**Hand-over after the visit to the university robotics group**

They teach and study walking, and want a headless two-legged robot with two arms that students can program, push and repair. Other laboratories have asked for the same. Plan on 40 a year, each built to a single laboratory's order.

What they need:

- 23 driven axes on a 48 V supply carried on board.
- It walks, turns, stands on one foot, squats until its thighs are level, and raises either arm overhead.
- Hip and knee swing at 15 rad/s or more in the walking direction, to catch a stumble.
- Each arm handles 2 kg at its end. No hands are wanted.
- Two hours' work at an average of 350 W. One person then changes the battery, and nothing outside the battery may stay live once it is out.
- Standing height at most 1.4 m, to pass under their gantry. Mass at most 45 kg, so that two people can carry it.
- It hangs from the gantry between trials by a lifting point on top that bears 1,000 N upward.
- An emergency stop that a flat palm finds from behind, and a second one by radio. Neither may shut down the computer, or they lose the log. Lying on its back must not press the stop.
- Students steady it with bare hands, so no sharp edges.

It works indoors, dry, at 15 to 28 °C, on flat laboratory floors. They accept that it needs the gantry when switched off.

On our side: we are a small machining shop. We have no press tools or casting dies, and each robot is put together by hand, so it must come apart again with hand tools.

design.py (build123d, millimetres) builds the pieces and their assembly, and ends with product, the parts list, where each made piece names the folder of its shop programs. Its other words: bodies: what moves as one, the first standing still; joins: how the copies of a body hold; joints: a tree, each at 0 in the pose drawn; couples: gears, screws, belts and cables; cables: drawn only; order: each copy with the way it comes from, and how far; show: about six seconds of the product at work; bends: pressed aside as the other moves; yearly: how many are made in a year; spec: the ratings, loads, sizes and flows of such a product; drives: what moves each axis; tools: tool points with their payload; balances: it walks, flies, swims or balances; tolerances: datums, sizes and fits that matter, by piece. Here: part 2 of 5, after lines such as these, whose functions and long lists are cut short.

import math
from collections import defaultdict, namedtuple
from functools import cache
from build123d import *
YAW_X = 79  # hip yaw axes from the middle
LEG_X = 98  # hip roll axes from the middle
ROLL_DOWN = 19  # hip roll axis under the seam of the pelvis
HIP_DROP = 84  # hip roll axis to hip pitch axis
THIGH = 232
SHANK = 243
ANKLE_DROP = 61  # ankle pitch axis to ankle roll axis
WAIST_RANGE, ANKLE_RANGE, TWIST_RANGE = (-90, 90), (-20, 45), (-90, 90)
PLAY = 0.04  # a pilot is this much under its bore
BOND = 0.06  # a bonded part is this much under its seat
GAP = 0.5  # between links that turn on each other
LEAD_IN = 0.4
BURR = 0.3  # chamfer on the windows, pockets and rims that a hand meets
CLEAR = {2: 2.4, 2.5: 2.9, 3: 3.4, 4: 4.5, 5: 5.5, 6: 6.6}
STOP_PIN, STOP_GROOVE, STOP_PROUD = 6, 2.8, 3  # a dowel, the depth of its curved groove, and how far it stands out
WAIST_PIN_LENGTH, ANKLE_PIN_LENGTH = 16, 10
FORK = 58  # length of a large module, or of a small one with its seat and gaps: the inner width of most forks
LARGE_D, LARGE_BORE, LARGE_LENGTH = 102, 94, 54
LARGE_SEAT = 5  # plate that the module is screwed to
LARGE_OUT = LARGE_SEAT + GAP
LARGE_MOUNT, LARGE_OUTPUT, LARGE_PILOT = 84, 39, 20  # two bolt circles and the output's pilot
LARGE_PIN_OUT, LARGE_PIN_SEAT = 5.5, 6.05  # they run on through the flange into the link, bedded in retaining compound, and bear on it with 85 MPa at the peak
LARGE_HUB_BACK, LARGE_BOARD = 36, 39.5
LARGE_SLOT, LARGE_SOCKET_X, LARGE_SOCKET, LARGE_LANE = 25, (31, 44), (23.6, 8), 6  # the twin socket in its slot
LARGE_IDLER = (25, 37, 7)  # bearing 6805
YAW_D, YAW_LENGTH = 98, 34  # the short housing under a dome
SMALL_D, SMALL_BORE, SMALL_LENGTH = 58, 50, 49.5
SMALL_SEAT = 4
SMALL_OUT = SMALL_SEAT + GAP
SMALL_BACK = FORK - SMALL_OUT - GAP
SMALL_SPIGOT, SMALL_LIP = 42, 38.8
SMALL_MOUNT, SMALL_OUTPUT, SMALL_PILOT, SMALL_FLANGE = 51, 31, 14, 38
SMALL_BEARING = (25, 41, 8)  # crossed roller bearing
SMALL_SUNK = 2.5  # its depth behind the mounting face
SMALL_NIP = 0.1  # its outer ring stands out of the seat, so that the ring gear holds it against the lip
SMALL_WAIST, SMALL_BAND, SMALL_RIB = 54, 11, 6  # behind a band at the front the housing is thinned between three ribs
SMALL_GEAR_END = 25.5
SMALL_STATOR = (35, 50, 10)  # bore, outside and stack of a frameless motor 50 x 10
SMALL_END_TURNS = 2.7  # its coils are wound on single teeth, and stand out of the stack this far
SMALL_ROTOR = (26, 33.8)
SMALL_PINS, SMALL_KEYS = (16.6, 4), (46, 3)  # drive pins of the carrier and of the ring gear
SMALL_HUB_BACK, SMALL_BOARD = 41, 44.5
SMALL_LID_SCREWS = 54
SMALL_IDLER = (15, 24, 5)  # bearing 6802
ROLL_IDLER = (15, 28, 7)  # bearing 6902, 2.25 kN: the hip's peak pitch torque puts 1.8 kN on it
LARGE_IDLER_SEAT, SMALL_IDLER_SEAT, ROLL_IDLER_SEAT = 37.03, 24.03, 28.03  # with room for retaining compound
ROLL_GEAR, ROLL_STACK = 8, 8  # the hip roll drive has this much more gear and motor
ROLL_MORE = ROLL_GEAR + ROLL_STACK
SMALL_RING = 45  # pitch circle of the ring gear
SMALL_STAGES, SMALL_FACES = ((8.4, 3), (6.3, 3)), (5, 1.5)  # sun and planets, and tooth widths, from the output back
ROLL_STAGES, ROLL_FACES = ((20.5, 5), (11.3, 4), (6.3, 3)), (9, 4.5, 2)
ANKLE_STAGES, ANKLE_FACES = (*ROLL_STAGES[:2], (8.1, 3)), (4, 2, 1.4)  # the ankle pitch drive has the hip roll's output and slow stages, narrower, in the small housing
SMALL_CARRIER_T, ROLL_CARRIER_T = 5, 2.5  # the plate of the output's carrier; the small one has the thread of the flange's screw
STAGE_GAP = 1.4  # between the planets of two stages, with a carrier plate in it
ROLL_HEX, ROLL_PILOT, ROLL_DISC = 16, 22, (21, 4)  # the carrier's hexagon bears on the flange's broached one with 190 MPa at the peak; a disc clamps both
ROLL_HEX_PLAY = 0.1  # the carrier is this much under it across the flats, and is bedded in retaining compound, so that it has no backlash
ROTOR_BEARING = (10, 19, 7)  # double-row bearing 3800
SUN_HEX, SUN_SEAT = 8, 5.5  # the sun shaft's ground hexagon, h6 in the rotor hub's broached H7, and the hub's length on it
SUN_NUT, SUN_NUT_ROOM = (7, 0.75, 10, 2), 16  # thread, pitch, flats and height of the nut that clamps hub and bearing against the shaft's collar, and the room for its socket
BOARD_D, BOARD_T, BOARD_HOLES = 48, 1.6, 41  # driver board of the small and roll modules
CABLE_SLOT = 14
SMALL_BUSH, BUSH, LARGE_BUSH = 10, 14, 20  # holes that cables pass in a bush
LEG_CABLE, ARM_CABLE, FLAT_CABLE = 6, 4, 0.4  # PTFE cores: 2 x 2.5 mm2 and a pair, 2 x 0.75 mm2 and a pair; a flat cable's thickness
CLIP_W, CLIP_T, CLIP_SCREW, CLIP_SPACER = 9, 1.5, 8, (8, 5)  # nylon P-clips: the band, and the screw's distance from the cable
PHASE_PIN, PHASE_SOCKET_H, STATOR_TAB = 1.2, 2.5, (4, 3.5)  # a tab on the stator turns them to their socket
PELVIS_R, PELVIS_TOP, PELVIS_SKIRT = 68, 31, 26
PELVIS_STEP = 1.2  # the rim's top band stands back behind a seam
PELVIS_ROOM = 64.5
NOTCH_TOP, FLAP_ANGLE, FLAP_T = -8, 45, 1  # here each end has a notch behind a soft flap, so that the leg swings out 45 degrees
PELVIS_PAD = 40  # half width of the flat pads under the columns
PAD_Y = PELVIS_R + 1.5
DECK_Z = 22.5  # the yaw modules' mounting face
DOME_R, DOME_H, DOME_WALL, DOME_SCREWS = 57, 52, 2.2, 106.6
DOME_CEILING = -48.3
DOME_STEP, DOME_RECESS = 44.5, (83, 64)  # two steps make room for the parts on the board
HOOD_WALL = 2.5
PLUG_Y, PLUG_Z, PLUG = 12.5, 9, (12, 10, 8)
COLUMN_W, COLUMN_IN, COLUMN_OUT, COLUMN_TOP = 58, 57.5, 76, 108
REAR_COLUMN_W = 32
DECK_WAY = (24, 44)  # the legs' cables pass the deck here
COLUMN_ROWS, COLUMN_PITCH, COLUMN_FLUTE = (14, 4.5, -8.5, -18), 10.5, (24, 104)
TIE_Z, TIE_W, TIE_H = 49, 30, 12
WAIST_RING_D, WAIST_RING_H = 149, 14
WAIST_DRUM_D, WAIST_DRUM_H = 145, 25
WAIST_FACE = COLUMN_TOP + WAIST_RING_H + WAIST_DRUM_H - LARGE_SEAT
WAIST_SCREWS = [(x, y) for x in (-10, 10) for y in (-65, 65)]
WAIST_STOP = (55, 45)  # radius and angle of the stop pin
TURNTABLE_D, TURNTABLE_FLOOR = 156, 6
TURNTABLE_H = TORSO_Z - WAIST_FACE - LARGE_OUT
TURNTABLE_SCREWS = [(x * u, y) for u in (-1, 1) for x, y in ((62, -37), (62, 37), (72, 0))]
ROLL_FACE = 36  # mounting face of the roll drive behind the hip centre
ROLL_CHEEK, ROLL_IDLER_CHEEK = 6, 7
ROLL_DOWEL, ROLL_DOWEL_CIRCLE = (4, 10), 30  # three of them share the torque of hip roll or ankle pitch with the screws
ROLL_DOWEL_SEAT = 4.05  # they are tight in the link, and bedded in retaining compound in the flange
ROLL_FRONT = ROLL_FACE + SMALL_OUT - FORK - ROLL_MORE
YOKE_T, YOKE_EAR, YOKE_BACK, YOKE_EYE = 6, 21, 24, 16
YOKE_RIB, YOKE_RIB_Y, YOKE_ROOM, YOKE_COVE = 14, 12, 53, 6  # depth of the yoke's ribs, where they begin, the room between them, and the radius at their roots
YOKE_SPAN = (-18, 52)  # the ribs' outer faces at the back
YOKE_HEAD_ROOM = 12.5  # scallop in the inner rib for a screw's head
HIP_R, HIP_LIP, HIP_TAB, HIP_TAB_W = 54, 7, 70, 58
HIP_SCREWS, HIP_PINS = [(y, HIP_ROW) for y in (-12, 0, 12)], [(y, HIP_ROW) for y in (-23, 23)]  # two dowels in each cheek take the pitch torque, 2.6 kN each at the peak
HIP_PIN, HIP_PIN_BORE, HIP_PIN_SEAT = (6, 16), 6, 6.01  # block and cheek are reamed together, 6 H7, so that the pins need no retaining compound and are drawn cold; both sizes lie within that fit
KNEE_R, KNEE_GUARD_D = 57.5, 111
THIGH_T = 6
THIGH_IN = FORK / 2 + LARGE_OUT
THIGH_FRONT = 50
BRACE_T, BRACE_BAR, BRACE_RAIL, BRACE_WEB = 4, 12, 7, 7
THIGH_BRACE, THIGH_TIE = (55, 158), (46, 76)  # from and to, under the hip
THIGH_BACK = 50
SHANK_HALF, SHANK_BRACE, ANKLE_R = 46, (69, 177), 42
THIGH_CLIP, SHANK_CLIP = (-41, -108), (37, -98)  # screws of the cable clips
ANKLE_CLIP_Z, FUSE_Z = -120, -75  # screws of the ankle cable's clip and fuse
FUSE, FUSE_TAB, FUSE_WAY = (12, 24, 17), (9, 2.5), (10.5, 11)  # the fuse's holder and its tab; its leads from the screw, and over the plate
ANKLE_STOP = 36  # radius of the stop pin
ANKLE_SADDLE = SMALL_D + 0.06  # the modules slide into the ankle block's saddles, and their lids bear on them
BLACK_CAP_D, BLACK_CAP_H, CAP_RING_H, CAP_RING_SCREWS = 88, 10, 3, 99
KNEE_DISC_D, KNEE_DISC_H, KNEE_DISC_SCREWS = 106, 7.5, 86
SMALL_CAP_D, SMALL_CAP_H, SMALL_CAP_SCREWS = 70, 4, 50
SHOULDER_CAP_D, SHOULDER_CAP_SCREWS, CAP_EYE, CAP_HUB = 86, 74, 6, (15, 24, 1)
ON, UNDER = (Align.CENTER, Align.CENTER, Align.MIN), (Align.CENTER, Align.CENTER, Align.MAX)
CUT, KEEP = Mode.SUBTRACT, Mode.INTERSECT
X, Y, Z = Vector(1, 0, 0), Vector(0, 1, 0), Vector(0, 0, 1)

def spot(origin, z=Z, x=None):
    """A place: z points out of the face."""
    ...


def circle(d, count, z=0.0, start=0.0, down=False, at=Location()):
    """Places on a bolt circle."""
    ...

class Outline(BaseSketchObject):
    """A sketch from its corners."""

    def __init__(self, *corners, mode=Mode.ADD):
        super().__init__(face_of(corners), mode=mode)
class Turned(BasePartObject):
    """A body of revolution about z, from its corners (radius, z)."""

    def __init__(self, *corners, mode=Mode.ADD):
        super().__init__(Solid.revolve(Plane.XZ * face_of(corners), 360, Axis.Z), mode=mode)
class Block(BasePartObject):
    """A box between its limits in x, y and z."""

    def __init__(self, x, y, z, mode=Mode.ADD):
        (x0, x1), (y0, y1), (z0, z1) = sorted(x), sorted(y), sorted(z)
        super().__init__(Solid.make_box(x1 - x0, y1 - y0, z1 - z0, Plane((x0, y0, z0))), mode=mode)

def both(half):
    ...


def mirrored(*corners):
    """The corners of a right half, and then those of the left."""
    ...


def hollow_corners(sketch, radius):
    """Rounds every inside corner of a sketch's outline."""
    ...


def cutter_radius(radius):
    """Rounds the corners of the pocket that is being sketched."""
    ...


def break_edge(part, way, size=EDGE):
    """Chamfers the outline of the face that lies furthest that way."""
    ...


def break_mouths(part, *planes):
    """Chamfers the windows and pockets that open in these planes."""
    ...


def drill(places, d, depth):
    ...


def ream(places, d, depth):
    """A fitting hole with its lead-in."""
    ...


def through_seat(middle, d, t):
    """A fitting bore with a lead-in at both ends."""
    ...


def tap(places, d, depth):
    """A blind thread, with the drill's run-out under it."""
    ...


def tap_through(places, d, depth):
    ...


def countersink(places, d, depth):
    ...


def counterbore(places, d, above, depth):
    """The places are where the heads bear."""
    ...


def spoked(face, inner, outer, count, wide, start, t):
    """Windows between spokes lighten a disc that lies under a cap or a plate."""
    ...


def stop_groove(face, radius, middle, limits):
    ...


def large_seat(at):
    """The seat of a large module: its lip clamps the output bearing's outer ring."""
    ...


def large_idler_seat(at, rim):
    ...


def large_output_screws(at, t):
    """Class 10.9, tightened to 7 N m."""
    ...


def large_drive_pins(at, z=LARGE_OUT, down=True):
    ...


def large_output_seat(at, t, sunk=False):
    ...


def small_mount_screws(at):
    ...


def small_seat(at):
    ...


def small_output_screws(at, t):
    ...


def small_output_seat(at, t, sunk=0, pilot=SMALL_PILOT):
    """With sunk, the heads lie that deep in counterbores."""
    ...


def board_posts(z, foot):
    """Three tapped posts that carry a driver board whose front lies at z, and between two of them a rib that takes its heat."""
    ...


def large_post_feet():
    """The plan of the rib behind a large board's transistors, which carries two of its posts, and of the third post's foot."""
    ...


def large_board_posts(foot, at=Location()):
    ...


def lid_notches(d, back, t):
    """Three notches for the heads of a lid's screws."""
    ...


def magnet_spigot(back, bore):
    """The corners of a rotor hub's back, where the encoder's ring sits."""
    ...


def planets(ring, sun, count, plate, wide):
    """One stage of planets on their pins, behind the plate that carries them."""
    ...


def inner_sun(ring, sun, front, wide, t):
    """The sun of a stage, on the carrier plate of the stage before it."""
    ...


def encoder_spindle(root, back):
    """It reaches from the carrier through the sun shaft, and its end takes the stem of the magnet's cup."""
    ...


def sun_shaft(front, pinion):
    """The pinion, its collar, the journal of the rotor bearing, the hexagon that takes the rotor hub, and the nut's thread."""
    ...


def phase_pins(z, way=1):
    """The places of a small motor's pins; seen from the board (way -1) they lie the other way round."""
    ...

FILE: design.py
def p_clip(d):
    """Its screw lies on the z axis, and its cable along y, toward -x."""
    x, legs = -CLIP_SCREW - d / 2, 2 * CLIP_T
    with BuildPart() as clip:
        with BuildSketch(Plane.XZ):
            Outline((x, 0), (CLIP_W / 2, 0), (CLIP_W / 2, legs), (x, legs))
            with Locations((x, d / 2 + CLIP_T)):
                Circle(d / 2 + CLIP_T)
                Circle(d / 2, mode=CUT)
        extrude(amount=CLIP_W / 2, both=True)
        fillet(clip.edges().filter_by(Axis.Z).group_by(Axis.X)[-1], 0.4 * CLIP_W)
        drill([Pos(0, 0, legs)], 4.4, legs)
    return clip.part


def make_leg_cable_clip():
    return p_clip(LEG_CABLE)


def make_arm_cable_clip():
    return p_clip(ARM_CABLE)


def make_ankle_fuse():
    """It lies like a clip. Its cap opens toward -x, the front of the shank."""
    with BuildPart() as holder:
        with Locations((-FUSE_WAY[0], 0, 0)):
            Box(*FUSE, align=ON)
        fillet(holder.edges().filter_by(Axis.Y).group_by(Axis.Z)[-1], 2)
        with BuildSketch():
            SlotCenterPoint((-FUSE_TAB[0] / 4, 0), (0, 0), FUSE_TAB[0])
        extrude(amount=FUSE_TAB[1])
        drill([Pos(0, 0, FUSE_TAB[1])], 4.4, FUSE_TAB[1])
    return holder.part


def make_clip_spacer():
    with BuildPart() as spacer:
        Cylinder(CLIP_SPACER[0] / 2, CLIP_SPACER[1], align=ON)
        drill([Pos(0, 0, CLIP_SPACER[1])], 4.3, CLIP_SPACER[1])
    return spacer.part


def cable_bush(hole):
    with BuildPart() as bush:
        Turned((hole / 2 - 0.8, 1, 0.5), (hole / 2 + 1.2, 1, 0.4), (hole / 2 + 1.2, 0), (hole / 2 + 0.02, 0), (hole / 2 + 0.02, -5, -0.4), (hole / 2 - 0.8, -5))
    return bush.part


def make_small_cable_bush():
    return cable_bush(SMALL_BUSH)


def cable_grip(d):
    """A split bush that closes on its cable, and takes the pull off the plug."""
    seat, bore = BUSH / 2 + 0.02, d / 2 + 0.05
    with BuildPart() as grip:
        Turned((bore, 1, 0.5), (seat + 1.2, 1, 0.4), (seat + 1.2, 0), (seat, 0), (seat, -5, -0.4), (seat - 1.2, -5), (bore, -2))
    return grip.part


def make_leg_cable_grip():
    return cable_grip(LEG_CABLE)


def make_arm_cable_grip():
    return cable_grip(ARM_CABLE)


def make_large_cable_bush():
    return cable_bush(LARGE_BUSH)


def make_eye_plug():
    with BuildPart() as plug:
        Turned((0, 0.8), (4.5, 0.8, 0.6), (4.5, 0), (CAP_EYE / 2 + 0.02, 0), (CAP_EYE / 2 + 0.02, -2.5, -0.4), (0, -2.5))
    return plug.part


# ================================================================ the small module: arms, ankles and, longer, hip roll
SMALL_RACE = -SMALL_SUNK - SMALL_BEARING[2]
SMALL_STACK = -SMALL_GEAR_END - 0.8 - SMALL_END_TURNS  # front of the stator's stack
SMALL_CUP = SMALL_STACK + 1  # front of the magnet ring and of its hub
SMALL_SHAFT = -SMALL_GEAR_END - ROTOR_BEARING[2]  # back of the rotor bearing
SUN_THREAD = SMALL_SHAFT - SUN_SEAT + 0.4, 0.6 - SMALL_HUB_BACK  # from and to
SMALL_WINDING = SMALL_STACK - SMALL_STATOR[2] - SMALL_END_TURNS  # back of the stator


def small_bores(at, length):
    """Spigot, lip, bearing seat and the bore for reducer and stator, with the holes for keys and lid."""
    with Locations(at):
        Turned((0, 0), (SMALL_SPIGOT / 2 - PLAY / 2, 0), (SMALL_SPIGOT / 2 - PLAY / 2, SMALL_SEAT, -LEAD_IN), (0, SMALL_SEAT))
        Turned((0, SMALL_SEAT), (SMALL_LIP / 2, SMALL_SEAT), (SMALL_LIP / 2, -SMALL_SUNK), (SMALL_BEARING[1] / 2, -SMALL_SUNK), (SMALL_BEARING[1] / 2, SMALL_RACE + SMALL_NIP, -LEAD_IN), (SMALL_BORE / 2, SMALL_RACE + SMALL_NIP),
               (SMALL_BORE / 2, LEAD_IN - length), (SMALL_BORE / 2 + LEAD_IN, -length), (0, -length), mode=CUT)
        Block((SMALL_BORE / 2 - 3, SMALL_D), both(CABLE_SLOT / 2), (-length, 7 - length), mode=CUT)
        Block((SMALL_BORE / 2 - 3, SMALL_D), both(STATOR_TAB[0] / 2 + 0.05), (-length, SMALL_LENGTH - length + SMALL_WINDING + STATOR_TAB[1] + 0.3), mode=CUT)
    drill(circle(SMALL_KEYS[0], 3, 0, 0, at=at), SMALL_KEYS[1] + 0.2, -SMALL_RACE)
    tap(circle(SMALL_LID_SCREWS, 3, -length, 60, down=True, at=at), 2, 5.5)


def make_small_housing():
    with BuildPart() as housing:
        Turned((0, 0), (SMALL_D / 2, 0, -0.5), (SMALL_D / 2, -SMALL_LENGTH), (0, -SMALL_LENGTH))
        with BuildSketch(Plane.XY.offset(-SMALL_BAND)) as spare:
            Circle(SMALL_D)
            Circle(SMALL_WAIST / 2, mode=CUT)
            with PolarLocations(SMALL_D, 3, 60):
                Rectangle(SMALL_D * 1.5, SMALL_RIB, mode=CUT)
            fillet(spare.vertices().filter_by(lambda v: abs(math.hypot(v.X, v.Y) - SMALL_WAIST / 2) < 0.01 and abs(v.Y) > 1), 6.2)
        extrude(amount=-SMALL_LENGTH, mode=CUT)
        small_bores(Location(), SMALL_LENGTH)
        tap(small_mount_screws(Pos(0, 0, -SMALL_SEAT)), 3, 6)
    return housing.part


def small_flange(pilot):
    hub, top = SMALL_BEARING[0] / 2, SMALL_OUT + 1.5
    with BuildPart() as flange:
        Turned((0, top), (pilot / 2 - PLAY / 2, top, -LEAD_IN), (pilot / 2 - PLAY / 2, SMALL_OUT), (SMALL_FLANGE / 2, SMALL_OUT, -LEAD_IN), (SMALL_FLANGE / 2, 0.5 - SMALL_SUNK), (hub + 3.3, 0.5 - SMALL_SUNK),
               (hub + 3.3, -SMALL_SUNK), (hub, -SMALL_SUNK), (hub, SMALL_RACE + 0.2, -LEAD_IN), (0, SMALL_RACE + 0.2))
        tap_through(small_output_screws(Location(), 0), 4, SMALL_OUT + SMALL_SUNK)
    return flange.part


def make_small_output_flange():
    with BuildPart() as flange:
        add(small_flange(SMALL_PILOT))
        counterbore([Pos(0, 0, 1)], 4, SMALL_OUT + 0.5, 12)
        drill(circle(SMALL_PINS[0], 3, SMALL_RACE + 0.2, 0, down=True), SMALL_PINS[1], 8)
    return flange.part


def roll_dowels(at, t):
    return circle(ROLL_DOWEL_CIRCLE, 3, SMALL_OUT + t, 60, at=at)


def bored_roll_flange():
    """The roll output flange before its hexagon is broached."""
    with BuildPart() as flange:
        add(small_flange(ROLL_PILOT))
        ream([spot((0, 0, SMALL_RACE + 0.2), -Z)], ROLL_HEX, 20)
        drill(roll_dowels(Location(), 0), ROLL_DOWEL_SEAT, SMALL_OUT + SMALL_SUNK)
    return flange.part


def make_roll_output_flange():
    with BuildPart() as flange:
        add(bored_roll_flange())
        with BuildSketch():
            RegularPolygon(ROLL_HEX / 2, 6, major_radius=False)
        extrude(amount=20, both=True, mode=CUT)
    return flange.part


def make_roll_clamp_disc():
    r, high = ROLL_DISC[0] / 2, ROLL_DISC[1]
    with BuildPart() as disc:
        Turned((0, 0), (r, 0), (r, high, -LEAD_IN), (0, high))
        countersink([Pos(0, 0, high)], 5, high)
    return disc.part


def bored_rotor_hub(stack):
    """A cup that carries the magnet ring back over the rotor bearing. Its nose stands square on that bearing's inner ring."""
    seat, back, nose, floor = SMALL_ROTOR[0] / 2 - BOND / 2, -SMALL_HUB_BACK, ROTOR_BEARING[0] / 2 + 1.7, SMALL_SHAFT - SUN_SEAT
    with BuildPart() as hub:
        Turned((SUN_HEX / 2, SMALL_SHAFT, -0.3), (nose, SMALL_SHAFT), (nose, SMALL_SHAFT - 0.5), (11.6, SMALL_SHAFT - 0.5), (11.6, SMALL_CUP + stack), (seat, SMALL_CUP + stack, -LEAD_IN),
               (seat, back + 1), (seat + 2, back + 1), (seat + 2, back), *magnet_spigot(back, SUN_NUT_ROOM), (SUN_NUT_ROOM / 2, floor), (SUN_HEX / 2, floor))
    return hub.part


def small_rotor_hub(stack):
    with BuildPart() as hub:
        add(bored_rotor_hub(stack))
        with BuildSketch():
            RegularPolygon(SUN_HEX / 2, 6, major_radius=False)
        extrude(amount=-SMALL_LENGTH, mode=CUT)
    return hub.part


def make_rotor_nut():
    with BuildPart() as nut:
        with BuildSketch():
            RegularPolygon(SUN_NUT[2] / 2, 6, major_radius=False)
            Circle(SUN_NUT[0] / 2, mode=CUT)
        extrude(amount=SUN_NUT[3])
    return nut.part


def make_small_rotor_hub():
    return small_rotor_hub(0)


def make_roll_rotor_hub():
    return small_rotor_hub(ROLL_STACK)


def small_lid(bearing, play, t):
    """It carries the driver board, and has the journal of this idler bearing on a floor t thick."""
    pilot, journal, floor, end = SMALL_BORE / 2 - play / 2, bearing[0] / 2, t - SMALL_BACK, -SMALL_BACK - GAP - bearing[2]
    with BuildPart() as lid:
        Turned((0, floor), (pilot - 1.5, floor), (pilot - 1.5, 2 - SMALL_LENGTH), (pilot, 2 - SMALL_LENGTH, -LEAD_IN), (pilot, -SMALL_LENGTH), (SMALL_D / 2, -SMALL_LENGTH), (SMALL_D / 2, -SMALL_BACK, -0.5),
               (journal + 1.3, -SMALL_BACK), (journal + 1.3, -SMALL_BACK - GAP), (journal, -SMALL_BACK - GAP), (journal, end, -LEAD_IN), (0, end))
        with BuildSketch(Plane.XY.offset(floor)) as feet:  # the posts grow out of the pilot ring
            Circle(pilot - 1)
            Circle(pilot - 1.5, mode=CUT)
            with PolarLocations(BOARD_HOLES / 2 + 2, 3, 60):
                SlotCenterToCenter(4, 5)
            Circle(pilot - 1, mode=KEEP)
            fillet(feet.vertices().filter_by(lambda v: abs(math.hypot(v.X, v.Y) - pilot + 1.5) < 0.01 and abs(v.Y) > 1), 2.2)
        extrude(amount=2 - SMALL_LENGTH - floor)
        board_posts(-SMALL_BOARD, floor)
        Block((pilot - 4, SMALL_D), both(CABLE_SLOT / 2), (-SMALL_LENGTH, 0), mode=CUT)
        lid_notches(SMALL_LID_SCREWS, SMALL_BACK, SMALL_BACK - SMALL_LENGTH)
    return lid.part


def make_small_lid():
    """Its pilot passes the idler's load to the housing."""
    return small_lid(SMALL_IDLER, PLAY, 2)


def make_roll_lid():
    """Its close pilot passes the idler's load to the hip block."""
    return small_lid(ROLL_IDLER, 0.02, 2.8)

def small_ring_gear(gear, stack):
    """The ring gear of all stages, with the boss of the rotor bearing and the rim that the stator seats on."""
    outside, seat, end, shaft = SMALL_BORE / 2 - BOND / 2, ROTOR_BEARING[1] / 2 + 0.015, -SMALL_GEAR_END - gear, SMALL_SHAFT - gear - stack
    with BuildPart() as ring:
        Turned((outside, SMALL_RACE, -0.5), (outside, SMALL_STACK - gear), (outside - 1.2, SMALL_STACK - gear), (outside - 1.2, end), (11, end), (11, shaft), (seat, shaft), (seat, shaft + ROTOR_BEARING[2]),
               (8, shaft + ROTOR_BEARING[2]), (8, end + 1.5), (SMALL_RING / 2, end + 1.5), (SMALL_RING / 2, SMALL_RACE - 1.2), (18, SMALL_RACE - 1.2), (18, SMALL_RACE))
        with Locations(*circle(SMALL_KEYS[0], 3, SMALL_RACE)):
            Cylinder(SMALL_KEYS[1] / 2 - 0.01, 5, align=ON)
    return ring.part


def gear_train(stages, faces, plate, more):
    """The stages of a small reducer, behind the plate of the output's carrier."""
    encoder_spindle(plate, -SMALL_HUB_BACK - more)
    for k, ((sun, count), wide) in enumerate(zip(stages, faces), 1):
        planets(SMALL_RING, sun, count, plate, wide)
        if k < len(stages):
            inner_sun(SMALL_RING, sun, plate - 0.3, wide, STAGE_GAP - 0.6)
            plate -= wide + STAGE_GAP


def input_stage(carrier, faces):
    """The front of the fastest stage, behind a carrier plate this thick."""
    return SMALL_RACE - carrier - sum(wide + STAGE_GAP for wide in faces[:-1]) - 0.3


def make_small_planet_carrier():
    plate = SMALL_RACE - SMALL_CARRIER_T
    with BuildPart() as carrier:
        Turned((0, SMALL_RACE), (15.5, SMALL_RACE), (15.5, SMALL_RACE - 1.4), (16.5, SMALL_RACE - 1.4), (16.5, plate), (3.5, plate), (3.5, plate - 1), (0, plate - 1))
        gear_train(SMALL_STAGES, SMALL_FACES, plate, 0)
        drill([Pos(0, 0, SMALL_RACE)], 4, 6)
        with Locations(*circle(SMALL_PINS[0], 3, SMALL_RACE)):
            Cylinder(SMALL_PINS[1] / 2 - 0.01, 6.5, align=ON)
    return carrier.part


def hexagon_carrier(stages, faces, more):
    """Its hexagon is one with its plate, and drives the whole length of the output flange."""
    plate, top = SMALL_RACE - ROLL_CARRIER_T, SMALL_OUT + 1.3
    with BuildPart() as carrier:
        with BuildSketch(Plane.XY.offset(SMALL_RACE)):
            RegularPolygon((ROLL_HEX - ROLL_HEX_PLAY) / 2, 6, major_radius=False)
        extrude(amount=top - SMALL_RACE)
        break_edge(carrier, Z, LEAD_IN)
        drill([Pos(0, 0, top)], 5, 14)
        Turned((0, SMALL_RACE), (15.5, SMALL_RACE), (15.5, SMALL_RACE - 1.4), (20, SMALL_RACE - 1.4), (20, plate), (4, plate), (4, plate - 1), (0, plate - 1))
        gear_train(stages, faces, plate, more)
    return carrier.part


def make_roll_planet_carrier():
    return hexagon_carrier(ROLL_STAGES, ROLL_FACES, ROLL_MORE)


def make_ankle_planet_carrier():
    return hexagon_carrier(ANKLE_STAGES, ANKLE_FACES, 0)


def small_stator(stack):
    bore, outside, back = SMALL_STATOR[0] / 2, SMALL_STATOR[1] / 2 - BOND / 2, SMALL_STACK - SMALL_STATOR[2]
    front = SMALL_STACK + stack
    with BuildPart() as stator:
        Turned((bore, front), (bore + 1.3, front), (bore + 1.3, front + SMALL_END_TURNS, -1.2), (outside - 1.6, front + SMALL_END_TURNS, -1.2), (outside - 1.6, front), (outside, front), (outside, back), (outside - 1.6, back),
               (outside - 1.6, back - SMALL_END_TURNS, -1.2), (bore + 1.3, back - SMALL_END_TURNS, -1.2), (bore + 1.3, back), (bore, back))
        with Locations(*phase_pins(SMALL_WINDING)):
            Turned((0, 0), (PHASE_PIN / 2, 0), (PHASE_PIN / 2, -PHASE_SOCKET_H, -0.3), (0, -PHASE_SOCKET_H))
        with BuildSketch(Plane.YZ.offset(outside - 3)):  # its tab
            Outline(*mirrored((STATOR_TAB[0] / 2, SMALL_WINDING), (STATOR_TAB[0] / 2, SMALL_WINDING + STATOR_TAB[1], -0.8)))
        extrude(amount=4.5)
    return stator.part


def small_magnet_ring(stack):
    with BuildPart() as ring:
        Turned((SMALL_ROTOR[0] / 2, SMALL_CUP + stack), (SMALL_ROTOR[1] / 2, SMALL_CUP + stack), (SMALL_ROTOR[1] / 2, 1 - SMALL_HUB_BACK), (SMALL_ROTOR[0] / 2, 1 - SMALL_HUB_BACK))
    return ring.part


def make_small_ring_gear():
    return small_ring_gear(0, 0)


def make_roll_ring_gear():
    return small_ring_gear(ROLL_GEAR, ROLL_STACK)


def make_small_sun_shaft():
    return sun_shaft(input_stage(SMALL_CARRIER_T, SMALL_FACES), SMALL_STAGES[-1][0])


def make_roll_sun_shaft():
    return sun_shaft(input_stage(ROLL_CARRIER_T, ROLL_FACES) + ROLL_MORE, ROLL_STAGES[-1][0])


def make_ankle_sun_shaft():
    return sun_shaft(input_stage(ROLL_CARRIER_T, ANKLE_FACES), ANKLE_STAGES[-1][0])


def make_small_stator():
    return small_stator(0)


def make_roll_stator():
    return small_stator(ROLL_STACK)


def make_small_magnet_ring():
    return small_magnet_ring(0)


def make_roll_magnet_ring():
    return small_magnet_ring(ROLL_STACK)


# ================================================================ pelvis and waist
def yaw_drive(side):
    return spot((side * YAW_X, 0, DECK_Z), -Z, -Y)


def column_screws(way, y):
    """The dense group on the front column (way -1), and a sparser one behind."""
    grid = [(k, z) for k in range(-2, 3) for z in COLUMN_ROWS] if way < 0 else [(k, z) for k in (-1, 1) for z in COLUMN_ROWS]
    return [spot((k * COLUMN_PITCH, way * y, z), Y * way) for k, z in grid]


def dome_screws(side):
    return circle(DOME_SCREWS, 3, LARGE_SEAT, 60, at=yaw_drive(side))


def pelvis_plan():
    with BuildSketch() as plan:
        SlotCenterToCenter(2 * YAW_X, 2 * PELVIS_R)
        Outline(*mirrored((PELVIS_PAD + 10, -PELVIS_R + 1.5), (PELVIS_PAD, -PAD_Y)))
        Outline(*mirrored((PELVIS_PAD + 10, PELVIS_R - 1.5), (PELVIS_PAD, PAD_Y)))
    return plan.sketch


def make_pelvis_frame():
    with BuildPart() as frame:
        extrude(pelvis_plan(), amount=DECK_Z, dir=Z)
        break_edge(frame, Z, BURR)
        with BuildSketch(Plane.XY.offset(DECK_Z)):
            SlotCenterToCenter(2 * YAW_X, 2 * (PELVIS_R - PELVIS_STEP))
        extrude(amount=PELVIS_TOP - DECK_Z)
        break_edge(frame, Z, 2)
        break_edge(frame, -Z, 0.6)
        with BuildSketch(Plane.XY.offset(DECK_Z)):  # the domes stand in this tray
            Outline(*mirrored((COLUMN_W / 2, -COLUMN_IN), (YAW_X - 21, -DOME_R - 3.5), (YAW_X, -DOME_R - 3.5), (YAW_X, DOME_R + 3.5), (YAW_X - 21, DOME_R + 3.5), (COLUMN_W / 2, COLUMN_IN)))
            with GridLocations(2 * YAW_X, 0, 2, 1):
                Circle(DOME_R + 3.5)
        extrude(amount=PELVIS_TOP, mode=CUT)
        with BuildSketch() as room:  # the yokes turn in here
            with GridLocations(2 * YAW_X, 0, 2, 1):
                Circle(PELVIS_ROOM)
            Rectangle(2 * YAW_X, 2 * COLUMN_IN)
            fillet(room.vertices().filter_by(lambda v: abs(abs(v.Y) - COLUMN_IN) < 0.01), 8)
        extrude(amount=DECK_Z - LARGE_SEAT, mode=CUT)
        with BuildSketch():  # a slot that lightens it, and the two cable ways
            SlotCenterToCenter(44, 26, rotation=90)
            with Locations((0, DECK_WAY[1])), GridLocations(2 * DECK_WAY[0], 0, 2, 1):
                Circle(BUSH / 2)
        extrude(amount=PELVIS_TOP, mode=CUT)
        break_mouths(frame, *[Plane.XY.offset(z) for z in (PELVIS_TOP, DECK_Z, DECK_Z - LARGE_SEAT, 0)])
        for side in (1, -1):
            large_seat(yaw_drive(side))
            countersink(dome_screws(side), 3, LARGE_SEAT)
            Block((side * YAW_X - 21, side * YAW_X + 21), (-PELVIS_R - 2, -DOME_R + 4), (DECK_Z, PELVIS_TOP), mode=CUT)  # room for the plugs
            tap([s for s in column_screws(side, PAD_Y) if s.position.Z > 0], 4, 7)
    return frame.part


SKIRT_ENDS = [Rot(0, 0, angle) * Pos(YAW_X, 0, 0) for angle in (0, 180)]


def sector(inner, outer, half):
    """A piece of a ring, so many degrees to each side of +x."""
    reach = 2 * outer
    with BuildSketch() as piece:
        Outline((0, 0), *[(reach, y) for y in both(reach * math.tan(math.radians(half)))])
        Circle(outer, mode=KEEP)
        Circle(inner, mode=CUT)
    return piece.sketch


def make_pelvis_skirt():
    with BuildPart() as skirt:
        extrude(pelvis_plan(), amount=PELVIS_SKIRT, dir=-Z)
        break_edge(skirt, -Z, 2)
        break_edge(skirt, Z, BURR)
        with BuildSketch(*[Plane(end) for end in SKIRT_ENDS]):  # the flaps lie flush in these rebates
            add(sector(PELVIS_R - FLAP_T - BOND, PELVIS_R + 12, FLAP_ANGLE + 3))
            cutter_radius(3.2)
        extrude(amount=NOTCH_TOP, mode=CUT)
        with BuildSketch() as room:
            SlotCenterToCenter(2 * YAW_X, 2 * PELVIS_ROOM)
            with GridLocations(0, 2 * COLUMN_IN + 24, 1, 2):
                Rectangle(COLUMN_W, 24, mode=CUT)
            fillet(room.vertices().filter_by(lambda v: abs(v.X) < PELVIS_PAD and abs(v.Y) > PELVIS_ROOM - 0.1), 6.5)
        extrude(amount=-PELVIS_SKIRT, mode=CUT)
        break_mouths(skirt, Plane.XY, Plane.XY.offset(-PELVIS_SKIRT))
        for end in SKIRT_ENDS:
            extrude(end * Pos(0, 0, NOTCH_TOP) * sector(PELVIS_ROOM - 1, PELVIS_R + 1, FLAP_ANGLE), amount=PELVIS_SKIRT, dir=-Z, mode=CUT)
        for way in (1, -1):
            tap([s for s in column_screws(way, PAD_Y) if s.position.Z < 0], 4, 7)
    return skirt.part


def make_skirt_flap():
    """Bonded along its top edge. The hip lifts it from some 25 degrees outward."""
    with BuildPart() as flap:
        extrude(sector(PELVIS_R - FLAP_T, PELVIS_R, FLAP_ANGLE), amount=PELVIS_SKIRT, dir=-Z)
    return flap.part


def dome_line(grow):
    """The outside of a dome, from its foot to its crown."""
    return [(DOME_R + grow, 0), (DOME_R + grow, -31 - grow * 0.2, 36 + grow), (DOME_R - 17 + grow * 0.5, -DOME_H + 1.5 - grow, 26 + grow), (12, -DOME_H - grow), (0, -DOME_H - grow)]


DOME_BOARD = Rot(0, 0, 180)  # under a dome the board's socket looks backward
HOOD_SCREW = spot((-DOME_R, 0, -12), -X)


def make_yaw_dome():
    """The lid of a hip yaw module."""
    bore, posts = YAW_D / 2 + 0.2, -LARGE_BOARD - BOARD_T
    with BuildPart() as dome:
        Turned(*dome_line(0), (0, posts), (bore - 3.9, posts), (bore, -YAW_LENGTH - 1.5), (bore, 0, -LEAD_IN))
        with BuildSketch():  # lightened between three ribs
            Circle(DOME_R - DOME_WALL)
            with PolarLocations(DOME_SCREWS / 2, 3, 60):
                RectangleRounded(20, 10, 2, mode=CUT)
            with Locations((DOME_R, 0)):
                Rectangle(9, DOME_R, mode=CUT)
            cutter_radius(4.2)
        extrude(amount=-22, mode=CUT)
        drill([Location()], DOME_RECESS[0], DOME_STEP)
        with BuildSketch():
            Circle(DOME_RECESS[1] / 2)
            add(DOME_BOARD * large_post_feet(), mode=CUT)
            cutter_radius(4.2)
        extrude(amount=DOME_CEILING, mode=CUT)
        large_board_posts(-DOME_STEP, DOME_BOARD)
        drill([Pos(bore - 19.2, 0, 0)], 40, YAW_LENGTH + 1.5)  # the flat service cables are bonded into this groove, outside the housing
        for y in both(PLUG_Y):
            Block((bore - 4, DOME_R + 1), (y - PLUG[1] / 2 - 0.1, y + PLUG[1] / 2 + 0.1), (0, -PLUG_Z - PLUG[2] / 2), mode=CUT)
        with BuildSketch(Plane.XY.offset(1 - LARGE_HUB_BACK)):  # the socket stands in a window at the back
            with Locations((-DOME_R, 0)):
                RectangleRounded(2 * (DOME_R - LARGE_SOCKET_X[0] + 4), LARGE_SLOT + 1, 4.2)
        extrude(amount=-DOME_H, mode=CUT)
        tap(circle(DOME_SCREWS, 3, 0, 60), 3, 6.5)
        tap_through([HOOD_SCREW], 3, 9)
    return dome.part


def make_pelvis_hood():
    """It guards the back of a dome."""
    with BuildPart() as hood:
        Turned(*dome_line(HOOD_WALL), *reversed(dome_line(0)[1:]), (DOME_R, 0, -0.8))
        with BuildSketch(Plane.XZ):
            Outline((30, 0), (26, -28), (-12, -DOME_H - 4), (-12, -70), (80, -70), (80, 0))
        extrude(amount=80, both=True, mode=CUT)
        Block((1 - LARGE_SOCKET_X[0], -DOME_R - 5), both(LARGE_SLOT / 2 + 0.5), (1 - LARGE_HUB_BACK, -DOME_H - 8), mode=CUT)  # for the socket
        counterbore([HOOD_SCREW * Pos(0, 0, HOOD_WALL - 0.5)], 3, 1, 4)
    return hood.part


def make_power_plug():
    with BuildPart() as plug:
        Box(*PLUG)
        chamfer(plug.edges().filter_by(Axis.X).group_by(Axis.Y)[-1], 2)  # its key
        drill([spot((PLUG[0] / 2, y, 0), X) for y in both(2.4)], 2.6, 6)
    return plug.part


def make_bus_plug():
    with BuildPart() as plug:
        Box(*PLUG)
        Block((0, PLUG[0]), both(3.6), (-2.4, 1.4), mode=CUT)
    return plug.part


def column(way, wide):
    with BuildPart() as post:
        with BuildSketch(Plane.YZ):
            Outline(*[(way * y, *rest) for y, *rest in ((PAD_Y, -PELVIS_SKIRT), (COLUMN_OUT, -PELVIS_SKIRT, -1), (COLUMN_OUT, COLUMN_TOP, -2), (COLUMN_IN, COLUMN_TOP), (COLUMN_IN, PELVIS_TOP), (PAD_Y, PELVIS_TOP))])
        extrude(amount=wide / 2, both=True)
        chamfer(post.edges().filter_by(Axis.Z).group_by(Axis((0, 0, 0), Y * way))[-1], 1.5)
        with BuildSketch(Plane.XZ.offset(-way * COLUMN_OUT)):  # two flutes, and in front a seam beside the tie's screws
            with Locations((0, sum(COLUMN_FLUTE) / 2)), GridLocations(10, 0, 2, 1):
                SlotOverall(COLUMN_FLUTE[1] - COLUMN_FLUTE[0], 2.2, rotation=90)
            if way < 0:
                with Locations((0, TIE_Z)), GridLocations(wide, 0, 2, 1):
                    SlotOverall(wide - TIE_W, 2.2)
        extrude(amount=0.8, both=True, mode=CUT)
        with BuildSketch(Plane.XZ.offset(-way * COLUMN_IN)):  # lightened from behind
            with Locations((0, 74)):
                RectangleRounded(wide - 10, 32, 6.5)
        extrude(amount=13, both=True, mode=CUT)
        drill(column_screws(way, COLUMN_OUT), CLEAR[4], COLUMN_OUT - PAD_Y)
        drill(tie_screws(way), CLEAR[4], COLUMN_OUT - COLUMN_IN)
        tap([Pos(x, y, COLUMN_TOP) for x, y in WAIST_SCREWS if y * way > 0], 5, 12.5)
    return post.part


def tie_screws(way, y=COLUMN_OUT):
    return [spot((x, way * y, TIE_Z), Y * way) for x in both(10)]


def make_front_column():
    return column(-1, COLUMN_W)


def make_rear_column():
    return column(1, REAR_COLUMN_W)


def make_column_tie():
    with BuildPart() as tie:
        with BuildSketch(Plane.XY.offset(TIE_Z)):
            Rectangle(TIE_W, 2 * COLUMN_IN)
            RectangleRounded(TIE_W - 8, 2 * COLUMN_IN - 26, 6, mode=CUT)  # lightened
        extrude(amount=TIE_H / 2, both=True)
        for way in (1, -1):
            tap(tie_screws(way, COLUMN_IN), 4, 8)
    return tie.part


WAIST_DRIVE = spot((0, 0, WAIST_FACE), Z, Y - X)
WAIST_PIN = Rot(0, 0, WAIST_STOP[1]) * spot((WAIST_STOP[0], 0, 0), -Z)


def waist_room(d):
    """The room in a waist ring, with a boss round each pair of screws."""
    with BuildSketch() as room:
        Circle(d / 2)
        with GridLocations(0, 2 * COLUMN_IN + 30, 1, 2):
            RectangleRounded(36, 30, 5, mode=CUT)
        cutter_radius(6.5)
    return room.sketch


def make_waist_ring():
    outside, bore = WAIST_RING_D / 2, LARGE_D / 2 + 0.5
    with BuildPart() as ring:
        Turned((bore, -3), (COLUMN_IN - 0.5, -3, -1), (COLUMN_IN - 0.5, 0), (outside, 0, 3), (outside, WAIST_RING_H, -1), (bore, WAIST_RING_H))
        extrude(Pos(0, 0, 2.5) * waist_room(WAIST_DRUM_D - 4), amount=WAIST_RING_H, mode=CUT)
        drill([Pos(x, y, WAIST_RING_H) for x, y in WAIST_SCREWS], CLEAR[5], WAIST_RING_H)
    return ring.part


WAIST_SEAT = spot((0, 0, WAIST_DRUM_H - LARGE_SEAT), Z, Y)


def make_waist_drum():
    """It hangs the waist module between the columns."""
    face = WAIST_DRUM_H - LARGE_SEAT
    with BuildPart() as drum:
        Turned((0, 0), (WAIST_DRUM_D / 2, 0), (WAIST_DRUM_D / 2, WAIST_DRUM_H, -0.5), (0, WAIST_DRUM_H))
        extrude(waist_room(WAIST_DRUM_D - 4), amount=face, mode=CUT)
        large_seat(WAIST_SEAT)
        stop_groove(Pos(0, 0, WAIST_DRUM_H), *WAIST_STOP, WAIST_RANGE)
        counterbore([Pos(x, y, WAIST_DRUM_H - 5.5) for x, y in WAIST_SCREWS], 5, 5.5, WAIST_DRUM_H)
    return drum.part


def make_turntable():
    with BuildPart() as table:
        Turned((0, 0), (TURNTABLE_D / 2, 0, -0.5), (TURNTABLE_D / 2, TURNTABLE_H, -0.5), (0, TURNTABLE_H))
        with BuildSketch(Plane.XY.offset(TURNTABLE_FLOOR)):
            Circle(TURNTABLE_D / 2 - 2)
            Rectangle(TURNTABLE_D, 2 * 48, mode=KEEP)
            with Locations(*[Pos(x, y) * Rot(0, 0, math.degrees(math.atan2(y, x))) * Pos(5, 0) for x, y in TURNTABLE_SCREWS]):
                SlotCenterToCenter(10, 9, mode=CUT)
            with Locations((WAIST_PIN.position.X, WAIST_PIN.position.Y + 6)):  # the boss of the stop pin
                SlotCenterToCenter(12, 14, rotation=90, mode=CUT)
            cutter_radius(6.5)
        extrude(amount=TURNTABLE_H, mode=CUT)
        with BuildSketch():  # what stands out before and behind the torso is hollowed from below
            Circle(TURNTABLE_D / 2 - 2)
            Rectangle(TURNTABLE_D, 2 * 50, mode=CUT)
            cutter_radius(6.5)
        extrude(amount=TURNTABLE_H - 2, mode=CUT)
        with BuildSketch(), GridLocations(2 * 46, 0, 2, 1):
            SlotOverall(62, 30, rotation=90)
        extrude(amount=TURNTABLE_FLOOR, mode=CUT)
        large_output_seat(Pos(0, 0, -LARGE_OUT - WAIST_FACE) * WAIST_DRIVE, TURNTABLE_FLOOR)
        tap([Pos(x, y, TURNTABLE_H) for x, y in TURNTABLE_SCREWS], 4, 9)
        drill([WAIST_PIN], STOP_PIN, WAIST_PIN_LENGTH - STOP_PROUD)
    return table.part


# ================================================================ hips (the left side; the yoke turns about x = 0)
YOKE_TOP = DECK_Z - LARGE_OUT
ROLL_X = LEG_X - YAW_X
ROLL_DRIVE = spot((0, ROLL_FACE, 0), Y, -X)
YOKE_DOWELS = roll_dowels(Pos(ROLL_X, 0, -ROLL_DOWN) * ROLL_DRIVE, ROLL_CHEEK)
HIP_DRIVE = spot((-FORK / 2, 0, 0), -X, Y + Z)  # at hip and knee the output is on the inner side
KNEE_DRIVE = spot((-FORK / 2, 0, 0), -X, -Z)


def yoke_cheek_screws():
    return [spot((x, ROLL_FRONT - ROLL_IDLER_CHEEK / 2, YOKE_TOP - YOKE_T + ROLL_DOWN - 6), -Z) for x in both(YOKE_EAR)]


def yoke_room():
    """Where the hip block turns between the yoke's two ribs, with a cove all round its ceiling."""
    rear, inner, outer = ROLL_FACE + SMALL_OUT, *(ROLL_X + x for x in both(YOKE_ROOM / 2))
    with BuildPart() as room:
        with BuildSketch(Plane.XY.offset(YOKE_TOP - YOKE_T)):
            Outline((-80, -80), (80, -80), (80, YOKE_RIB_Y), (outer, YOKE_RIB_Y, 3), (outer, rear, YOKE_COVE + 0.5), (inner, rear, YOKE_COVE + 0.5), (inner, YOKE_RIB_Y, 3), (-80, YOKE_RIB_Y))
        extrude(amount=-YOKE_RIB)
        fillet(room.edges().group_by(Axis.Z)[-1].filter_by(lambda edge: edge.center().Y > 0), YOKE_COVE)
    return room.part


def yoke_cove():
    """The line where the cove leaves the flat ceiling."""
    return yoke_room().faces().sort_by(Axis.Z)[-1].edges().filter_by(lambda edge: edge.center().Y > 0)


def make_left_hip_yoke():
    """Two deep ribs lead the roll torque round its corner: 260 MPa at their roots at the peak, and 75 on one leg."""
    rear, front, foot, seat = ROLL_FACE + SMALL_OUT, ROLL_FRONT - ROLL_IDLER_CHEEK - 1, YOKE_TOP - YOKE_T - YOKE_RIB, spot((0, 0, DECK_Z), -Z, -Y)
    inner, outer = YOKE_SPAN
    with BuildPart() as yoke:
        with BuildSketch(Plane.XY.offset(foot)):
            Outline((-28, -22, 10), (ROLL_X - 26, front, 4), (ROLL_X + 26, front, 4), (outer, 0, 20), (outer, rear - 5, 4), (ROLL_X + YOKE_BACK, rear + ROLL_CHEEK), (inner, rear + ROLL_CHEEK), (-28, 22, 10))
        extrude(amount=YOKE_T + YOKE_RIB)
        add(yoke_room(), mode=CUT)
        with BuildSketch(Plane.XZ.offset(-rear)):
            Outline((inner, foot), (inner, foot - 2), (ROLL_X - 12, -ROLL_DOWN - 21, 18), (ROLL_X + 20, -ROLL_DOWN - 21, 18), (ROLL_X + YOKE_BACK, foot))
        extrude(amount=-ROLL_CHEEK)
        large_output_seat(seat, YOKE_T, sunk=True)
        drill([spot((0, 0, YOKE_TOP), Z)], LARGE_PILOT, YOKE_T + YOKE_RIB)
        drill(large_drive_pins(seat), LARGE_PIN_SEAT, YOKE_T + YOKE_RIB)
        drill([s for s in large_output_screws(seat, YOKE_T + YOKE_RIB) if s.position.X < 0 and s.position.Y > YOKE_RIB_Y], YOKE_HEAD_ROOM, YOKE_RIB)
        small_output_seat(Pos(ROLL_X, 0, -ROLL_DOWN) * ROLL_DRIVE, ROLL_CHEEK, pilot=ROLL_PILOT)
        drill(YOKE_DOWELS, ROLL_DOWEL[0], ROLL_CHEEK)
        tap_through([Pos(ROLL_X + s.position.X, s.position.Y, YOKE_TOP) for s in yoke_cheek_screws()], 4, YOKE_T)
    return yoke.part


def make_right_hip_yoke():
    with BuildPart() as yoke:
        add(mirror(make_left_hip_yoke(), Plane.YZ, mode=Mode.PRIVATE))
    return yoke.part


def make_yoke_cheek():
    top = YOKE_TOP - YOKE_T + ROLL_DOWN
    with BuildPart() as cheek:
        with BuildSketch(Plane.XZ.offset(-ROLL_FRONT)):
            Outline(*mirrored((YOKE_EYE, -YOKE_EYE, YOKE_EYE - 0.1), (YOKE_EYE, top - 6, 1.6), (YOKE_EAR + 4, top - 6), (YOKE_EAR + 4, top)))
        extrude(amount=ROLL_IDLER_CHEEK)
        ream([spot((0, ROLL_FRONT, 0), Y)], ROLL_IDLER_SEAT, ROLL_IDLER_CHEEK)
        drill(yoke_cheek_screws(), CLEAR[4], 6)
    return cheek.part


def make_left_hip_block():
    """The housing of the hip roll drive, and the neck that the leg hangs on."""
    length = SMALL_LENGTH + ROLL_MORE
    with BuildPart() as block:
        with BuildSketch(Plane.XZ.offset(-ROLL_FACE)):
            Circle(SMALL_D / 2)
            Outline(*mirrored((SMALL_D / 2, 0), (SMALL_D / 2, -SMALL_D / 2, -1)))
        extrude(amount=length)
        small_bores(ROLL_DRIVE, length)
        for side in (1, -1):
            tap([Pos(-side * LARGE_SEAT, 0, -HIP_DROP) * s for s in on_hip_tab(side, HIP_SCREWS)], 5, 8)
            drill([Pos(-side * LARGE_SEAT, 0, -HIP_DROP) * s for s in on_hip_tab(side, HIP_PINS)], HIP_PIN_BORE, HIP_PIN[1] - LARGE_SEAT)
    return block.part


def make_right_hip_block():
    with BuildPart() as block:
        add(mirror(make_left_hip_block(), Plane.YZ, mode=Mode.PRIVATE))
    return block.part


def on_hip_tab(side, places):
    return [spot((side * (FORK / 2 + LARGE_SEAT), y, z), X * side) for y, z in places]


def hip_cheek(side):
    """A ring round the end of the pitch module, with a tab up to the hip block."""
    with BuildPart() as cheek:
        with BuildSketch(Plane.YZ.offset(side * FORK / 2)) as plan:
            Circle(HIP_R)
            Outline(*mirrored((HIP_TAB_W / 2, 30), (HIP_TAB_W / 2, HIP_TAB, 5)))
            hollow_corners(plan, 6.5)
        extrude(amount=side * LARGE_SEAT)
        with Locations(spot((side * FORK / 2, 0, 0), X * -side)):
            Turned((LARGE_D / 2 + 0.2, 0), (HIP_R, 0), (HIP_R, HIP_LIP, -1), (LARGE_D / 2 + 0.2, HIP_LIP))
        countersink(on_hip_tab(side, HIP_SCREWS), 5, LARGE_SEAT)
        drill(on_hip_tab(side, HIP_PINS), HIP_PIN_SEAT, LARGE_SEAT)
    return cheek.part


def make_inner_hip_cheek():
    with BuildPart() as cheek:
        add(hip_cheek(-1))
        large_seat(HIP_DRIVE)
    return cheek.part


def make_outer_hip_cheek():
    with BuildPart() as cheek:
        add(hip_cheek(1))
        large_idler_seat(HIP_DRIVE, HIP_R)
    return cheek.part


def make_black_cap():
    r = BLACK_CAP_D / 2
    with BuildPart() as cap:
        Turned((0, BLACK_CAP_H), (r, BLACK_CAP_H, 3), (r, 1.2), (r + 2, 1.2), (r + 2, 0), (r - 2, 0), (r - 2, BLACK_CAP_H - 2, 1), (0, BLACK_CAP_H - 2))
    return cap.part


def make_cap_ring():
    """It clamps the rim of a black cap."""
    r = BLACK_CAP_D / 2 + 0.2
    with BuildPart() as ring:
        Turned((r, CAP_RING_H), (HIP_R - 0.5, CAP_RING_H, -0.6), (HIP_R - 0.5, 0), (r + 2, 0), (r + 2, 1.2), (r, 1.2))
        countersink(circle(CAP_RING_SCREWS, 6, CAP_RING_H, 30), 2.5, CAP_RING_H)
    return ring.part

def make_knee_disc():
    r = KNEE_DISC_D / 2
    with BuildPart() as disc:
        Turned((CAP_EYE / 2, KNEE_DISC_H), (r, KNEE_DISC_H, -2), (r, 0), (KNEE_DISC_SCREWS / 2 - 6, 0), (KNEE_DISC_SCREWS / 2 - 6, KNEE_DISC_H - 2), (CAP_EYE / 2, KNEE_DISC_H - 2))
        counterbore(circle(KNEE_DISC_SCREWS, 8, 3), 4, KNEE_DISC_H - 3, 3)
    return disc.part


# ================================================================ thighs and shanks
def brace_screws(span, half, y, way, t):
    """The four corners of a brace whose outer face lies at y."""
    return [spot((x, way * y, -z), Y * way) for x in both(half - t / 2) for z in (span[0] + 6, span[1] - 6)]


def thigh_plate():
    """A side truss, about its middle plane; turned over, it serves the other leg."""
    rebate, back = BRACE_T - THIGH_FRONT, THIGH_BACK - BRACE_T
    with BuildPart() as plate:
        with BuildSketch(Plane.YZ) as plan:
            Circle(HIP_R)
            with Locations((0, -THIGH)):
                Circle(KNEE_R)
            Outline((rebate, 0), (rebate, -THIGH), (18, -THIGH), (back, -THIGH_TIE[1] - 6, 40), (back, 0))
            hollow_corners(plan, 6.5)
        extrude(amount=THIGH_T / 2, both=True)
        break_edge(plate, X, 0.6)
        break_edge(plate, -X, 0.6)
        with BuildSketch(Plane.YZ):
            Outline((-27, -62, 4.5), (39, -62, 4.5), (17, -166, 3.5))
            Outline((-37, -58, 3.5), (8, -166, 4.5), (-37, -166, 4.5))
        extrude(amount=THIGH_T, both=True, mode=CUT)
        break_mouths(plate, *[Plane.YZ.offset(x) for x in both(THIGH_T / 2)])
        for span, y, way in ((THIGH_BRACE, -rebate, -1), (THIGH_TIE, back, 1)):
            tap([spot((0, way * y, -z), Y * way) for z in (span[0] + 6, span[1] - 6)], 3, 6)
        tap_through(circle(CAP_RING_SCREWS, 6, 0, 30, at=spot((THIGH_T / 2, 0, 0), X)), 2.5, THIGH_T)
    return plate.part


THIGH_SEATS = {z: Pos(THIGH_IN + THIGH_T / 2, 0, z) * drive for z, drive in ((0, HIP_DRIVE), (-THIGH, KNEE_DRIVE))}


def make_inner_thigh_plate():
    with BuildPart() as plate:
        add(thigh_plate())
        for z, seat in THIGH_SEATS.items():
            through_seat(spot((0, 0, z), X), LARGE_PILOT, THIGH_T)
            drill(large_output_screws(seat, THIGH_T), CLEAR[5], THIGH_T)
            for middle in large_drive_pins(seat, LARGE_OUT + THIGH_T / 2):
                through_seat(middle, LARGE_PIN_SEAT, THIGH_T)
            drill(circle(66, 8, 0, 22.5, at=spot((THIGH_T / 2, 0, z), X)), 14, THIGH_T)  # lightened under the caps
        tap_through(circle(KNEE_DISC_SCREWS, 8, at=spot((THIGH_T / 2, 0, -THIGH), X)), 4, THIGH_T)
    return plate.part


def make_outer_thigh_plate():
    with BuildPart() as plate:
        add(thigh_plate())
        for z in (0, -THIGH):
            through_seat(spot((0, 0, z), X), LARGE_IDLER_SEAT, THIGH_T)
            spoked(spot((THIGH_T / 2, 0, z), X), LARGE_IDLER[1] / 2 + 4.5, BLACK_CAP_D / 2 - 1, 6, 5, 30, THIGH_T)
        tap_through([spot((THIGH_T / 2, *THIGH_CLIP), X)], 4, THIGH_T)
        tap_through(circle(CAP_RING_SCREWS, 6, 0, 30, at=spot((THIGH_T / 2, 0, -THIGH), X)), 2.5, THIGH_T)
    return plate.part


def brace(span, half, y, t, legs=0.0, horns=0.0, cross=True):
    """A brace across the front or rear edges of two side plates. Its rails run on below as legs, and above as horns."""
    top, foot, inner = -span[0], -span[1], half - BRACE_RAIL
    with BuildPart() as plate:
        with BuildSketch(Plane.XZ.offset(y - BRACE_T)):
            Outline(*mirrored(*([(inner + 1, top, 9), (inner + 1, top + horns)] if horns else []), (half, top + horns, 1), (half, foot - legs), *([(inner + 1, foot - legs), (inner + 1, foot, 9)] if legs else [])))
        extrude(amount=BRACE_T)
        high = top - foot - 2 * BRACE_BAR
        with BuildSketch(Plane.XZ.offset(y)) as windows:
            with Locations((0, (top + foot) / 2)):
                Rectangle(2 * inner, high)
                for lean in both(math.degrees(math.atan2(high, 2 * inner))) if cross else ():
                    Rectangle(3 * high, BRACE_WEB, rotation=lean, mode=CUT)
            fillet(windows.vertices(), 2.2)
        extrude(amount=-BRACE_T, mode=CUT)
        drill(brace_screws(span, half, y, -1, t), CLEAR[3], BRACE_T)
    return plate.part


def make_thigh_brace():
    return brace(THIGH_BRACE, THIGH_IN + THIGH_T, THIGH_FRONT, THIGH_T, legs=14)


def make_thigh_tie():
    """The rear brace is short: the shank folds in under it."""
    return brace(THIGH_TIE, THIGH_IN + THIGH_T, THIGH_BACK, THIGH_T, cross=False)


def make_shank_brace():
    return brace(SHANK_BRACE, FORK / 2 + LARGE_SEAT, SHANK_HALF, LARGE_SEAT, legs=14, horns=14)


ANKLE_DRIVE = spot((SMALL_OUT - FORK / 2, 0, 0), -X, Z)
ANKLE_DOWELS = roll_dowels(Pos(0, 0, -SHANK) * ANKLE_DRIVE, LARGE_SEAT)


def small_cap_screws(at, z):
    return circle(SMALL_CAP_SCREWS, 6, z, 30, at=at)


def shank_plate(side):
    edge = SHANK_HALF - BRACE_T
    with BuildPart() as plate:
        with BuildSketch(Plane.YZ.offset(side * FORK / 2)) as plan:
            Circle(KNEE_R)
            Outline(*mirrored((edge, 0), (edge, -SHANK)))
            with Locations((0, -SHANK)):
                Circle(ANKLE_R)
            hollow_corners(plan, 14)
        extrude(amount=side * LARGE_SEAT)
        break_edge(plate, X * side, 0.6)
        break_edge(plate, X * -side, BURR)
        with BuildSketch(Plane.YZ) as windows:
            with Locations((0, -139)):
                Rectangle(64, 116)
                for lean in (-61, 61) if side < 0 else (-61,):
                    Rectangle(200, 9, rotation=lean, mode=CUT)
            fillet(windows.vertices(), 3.2)
        extrude(amount=FORK, both=True, mode=CUT)
        break_mouths(plate, *[Plane.YZ.offset(side * x) for x in (FORK / 2, FORK / 2 + LARGE_SEAT)])
        for way in (1, -1):
            tap([s for s in brace_screws(SHANK_BRACE, FORK / 2 + LARGE_SEAT, edge, way, LARGE_SEAT) if s.position.X * side > 0], 3, 6)
        tap_through(small_cap_screws(spot((side * (FORK / 2 + LARGE_SEAT), 0, -SHANK), X * side), 0), 3, LARGE_SEAT)
        tap_through([spot((side * (FORK / 2 + LARGE_SEAT), y, SHANK_CLIP[1] if side < 0 else ANKLE_CLIP_Z), X * side) for y in both(SHANK_CLIP[0])], 4, LARGE_SEAT)  # one for each leg
    return plate.part


def make_inner_shank_plate():
    with BuildPart() as plate:
        add(shank_plate(-1))
        large_seat(KNEE_DRIVE)
        small_output_seat(Pos(0, 0, -SHANK) * ANKLE_DRIVE, LARGE_SEAT, pilot=ROLL_PILOT)
        drill(ANKLE_DOWELS, ROLL_DOWEL[0], LARGE_SEAT)
        stop_groove(spot((-FORK / 2, 0, -SHANK), X, -Z), ANKLE_STOP, 0, ANKLE_RANGE)
    return plate.part


def make_outer_shank_plate():
    with BuildPart() as plate:
        add(shank_plate(1))
        large_idler_seat(KNEE_DRIVE, KNEE_R)
        ream([spot((FORK / 2, 0, -SHANK), -X)], SMALL_IDLER_SEAT, LARGE_SEAT)
        tap_through([spot((FORK / 2 + LARGE_SEAT, 0, FUSE_Z), X)], 4, LARGE_SEAT)
    return plate.part


def guard(outside, bore, length, ribs, wide, window):
    """A black drum round a module, on ribs; the plugs are reached by a window toward +x."""
    with BuildPart() as drum:
        with BuildSketch():
            Circle(outside / 2)
            Circle(outside / 2 - 2, mode=CUT)
            with PolarLocations((outside + bore) / 4 - 0.5, ribs, 180 / ribs):
                Rectangle((outside - bore) / 2 - 1, 2.5)
        extrude(amount=-length)
        Block((bore / 2 - 2, outside), both(wide / 2), window, mode=CUT)
    return drum.part


def make_knee_guard():
    return guard(KNEE_GUARD_D, LARGE_D + 0.2, FORK, 6, LARGE_SLOT + 4, (-LARGE_HUB_BACK, -LARGE_LENGTH))


def small_cap(d):
    """It hides the heads of the output screws."""
    with BuildPart() as cap:
        Turned((CAP_EYE / 2, SMALL_CAP_H), (d / 2, SMALL_CAP_H, -1.5), (d / 2, 0), (19.5, 0), (19.5, 2.4), (CAP_EYE / 2, 2.4))
        countersink(small_cap_screws(Location(), SMALL_CAP_H), 3, SMALL_CAP_H)
    return cap.part


def make_joint_cap():
    return small_cap(SMALL_CAP_D)


def make_shoulder_cap():
    with BuildPart() as cap:
        add(small_cap(SHOULDER_CAP_D))
        inner, outer, top = CAP_HUB[0] / 2, CAP_HUB[1] / 2, SMALL_CAP_H + CAP_HUB[2]
        Turned((inner, SMALL_CAP_H), (outer, SMALL_CAP_H), (outer, top, -0.5), (inner, top, -0.5))
        countersink(circle(SHOULDER_CAP_SCREWS, 6, SMALL_CAP_H), 2.5, SMALL_CAP_H)
    return cap.part


# ================================================================ ankles and feet
FOOT_DRIVE = spot((0, FORK / 2 - SMALL_OUT, 0), Y, -X)
ANKLE_PIN = Rot(sum(ANKLE_RANGE) / 2, 0, 0) * spot((GAP - FORK / 2, 0, -ANKLE_STOP), -X)


def make_left_ankle_block():
    """Two seats back to back: the pitch module lies across the roll module. Each lies in a saddle, which takes the load of its idler."""
    half, face, rim = FORK / 2 - GAP, FORK / 2 - SMALL_OUT, SMALL_D / 2 + 1.3
    with BuildPart() as block:
        Block(both(half), both(half), (-17, 17 - ANKLE_DROP))
        for plane, axis, root in ((Plane.YZ, 0, -18), (Plane.XZ, -ANKLE_DROP, 18 - ANKLE_DROP)):
            with BuildSketch(plane.offset(-half)):
                with Locations((0, axis)):
                    Circle(rim)
                Outline(*mirrored((half, root), (half, axis + math.copysign(17, root - axis)), (rim - 0.2, axis + math.copysign(3, root - axis))))
            extrude(amount=SMALL_SEAT)
        drill([spot((half, 0, 0), X)], ANKLE_SADDLE, half + face)
        drill([spot((0, -half, -ANKLE_DROP), -Y)], ANKLE_SADDLE, half + face)
        small_seat(ANKLE_DRIVE)
        small_seat(Pos(0, 0, -ANKLE_DROP) * FOOT_DRIVE)
        drill([ANKLE_PIN], STOP_PIN, ANKLE_PIN_LENGTH - STOP_PROUD)
    return block.part


def make_right_ankle_block():
    with BuildPart() as block:
        add(mirror(make_left_ankle_block(), Plane.YZ, mode=Mode.PRIVATE))
    return block.part
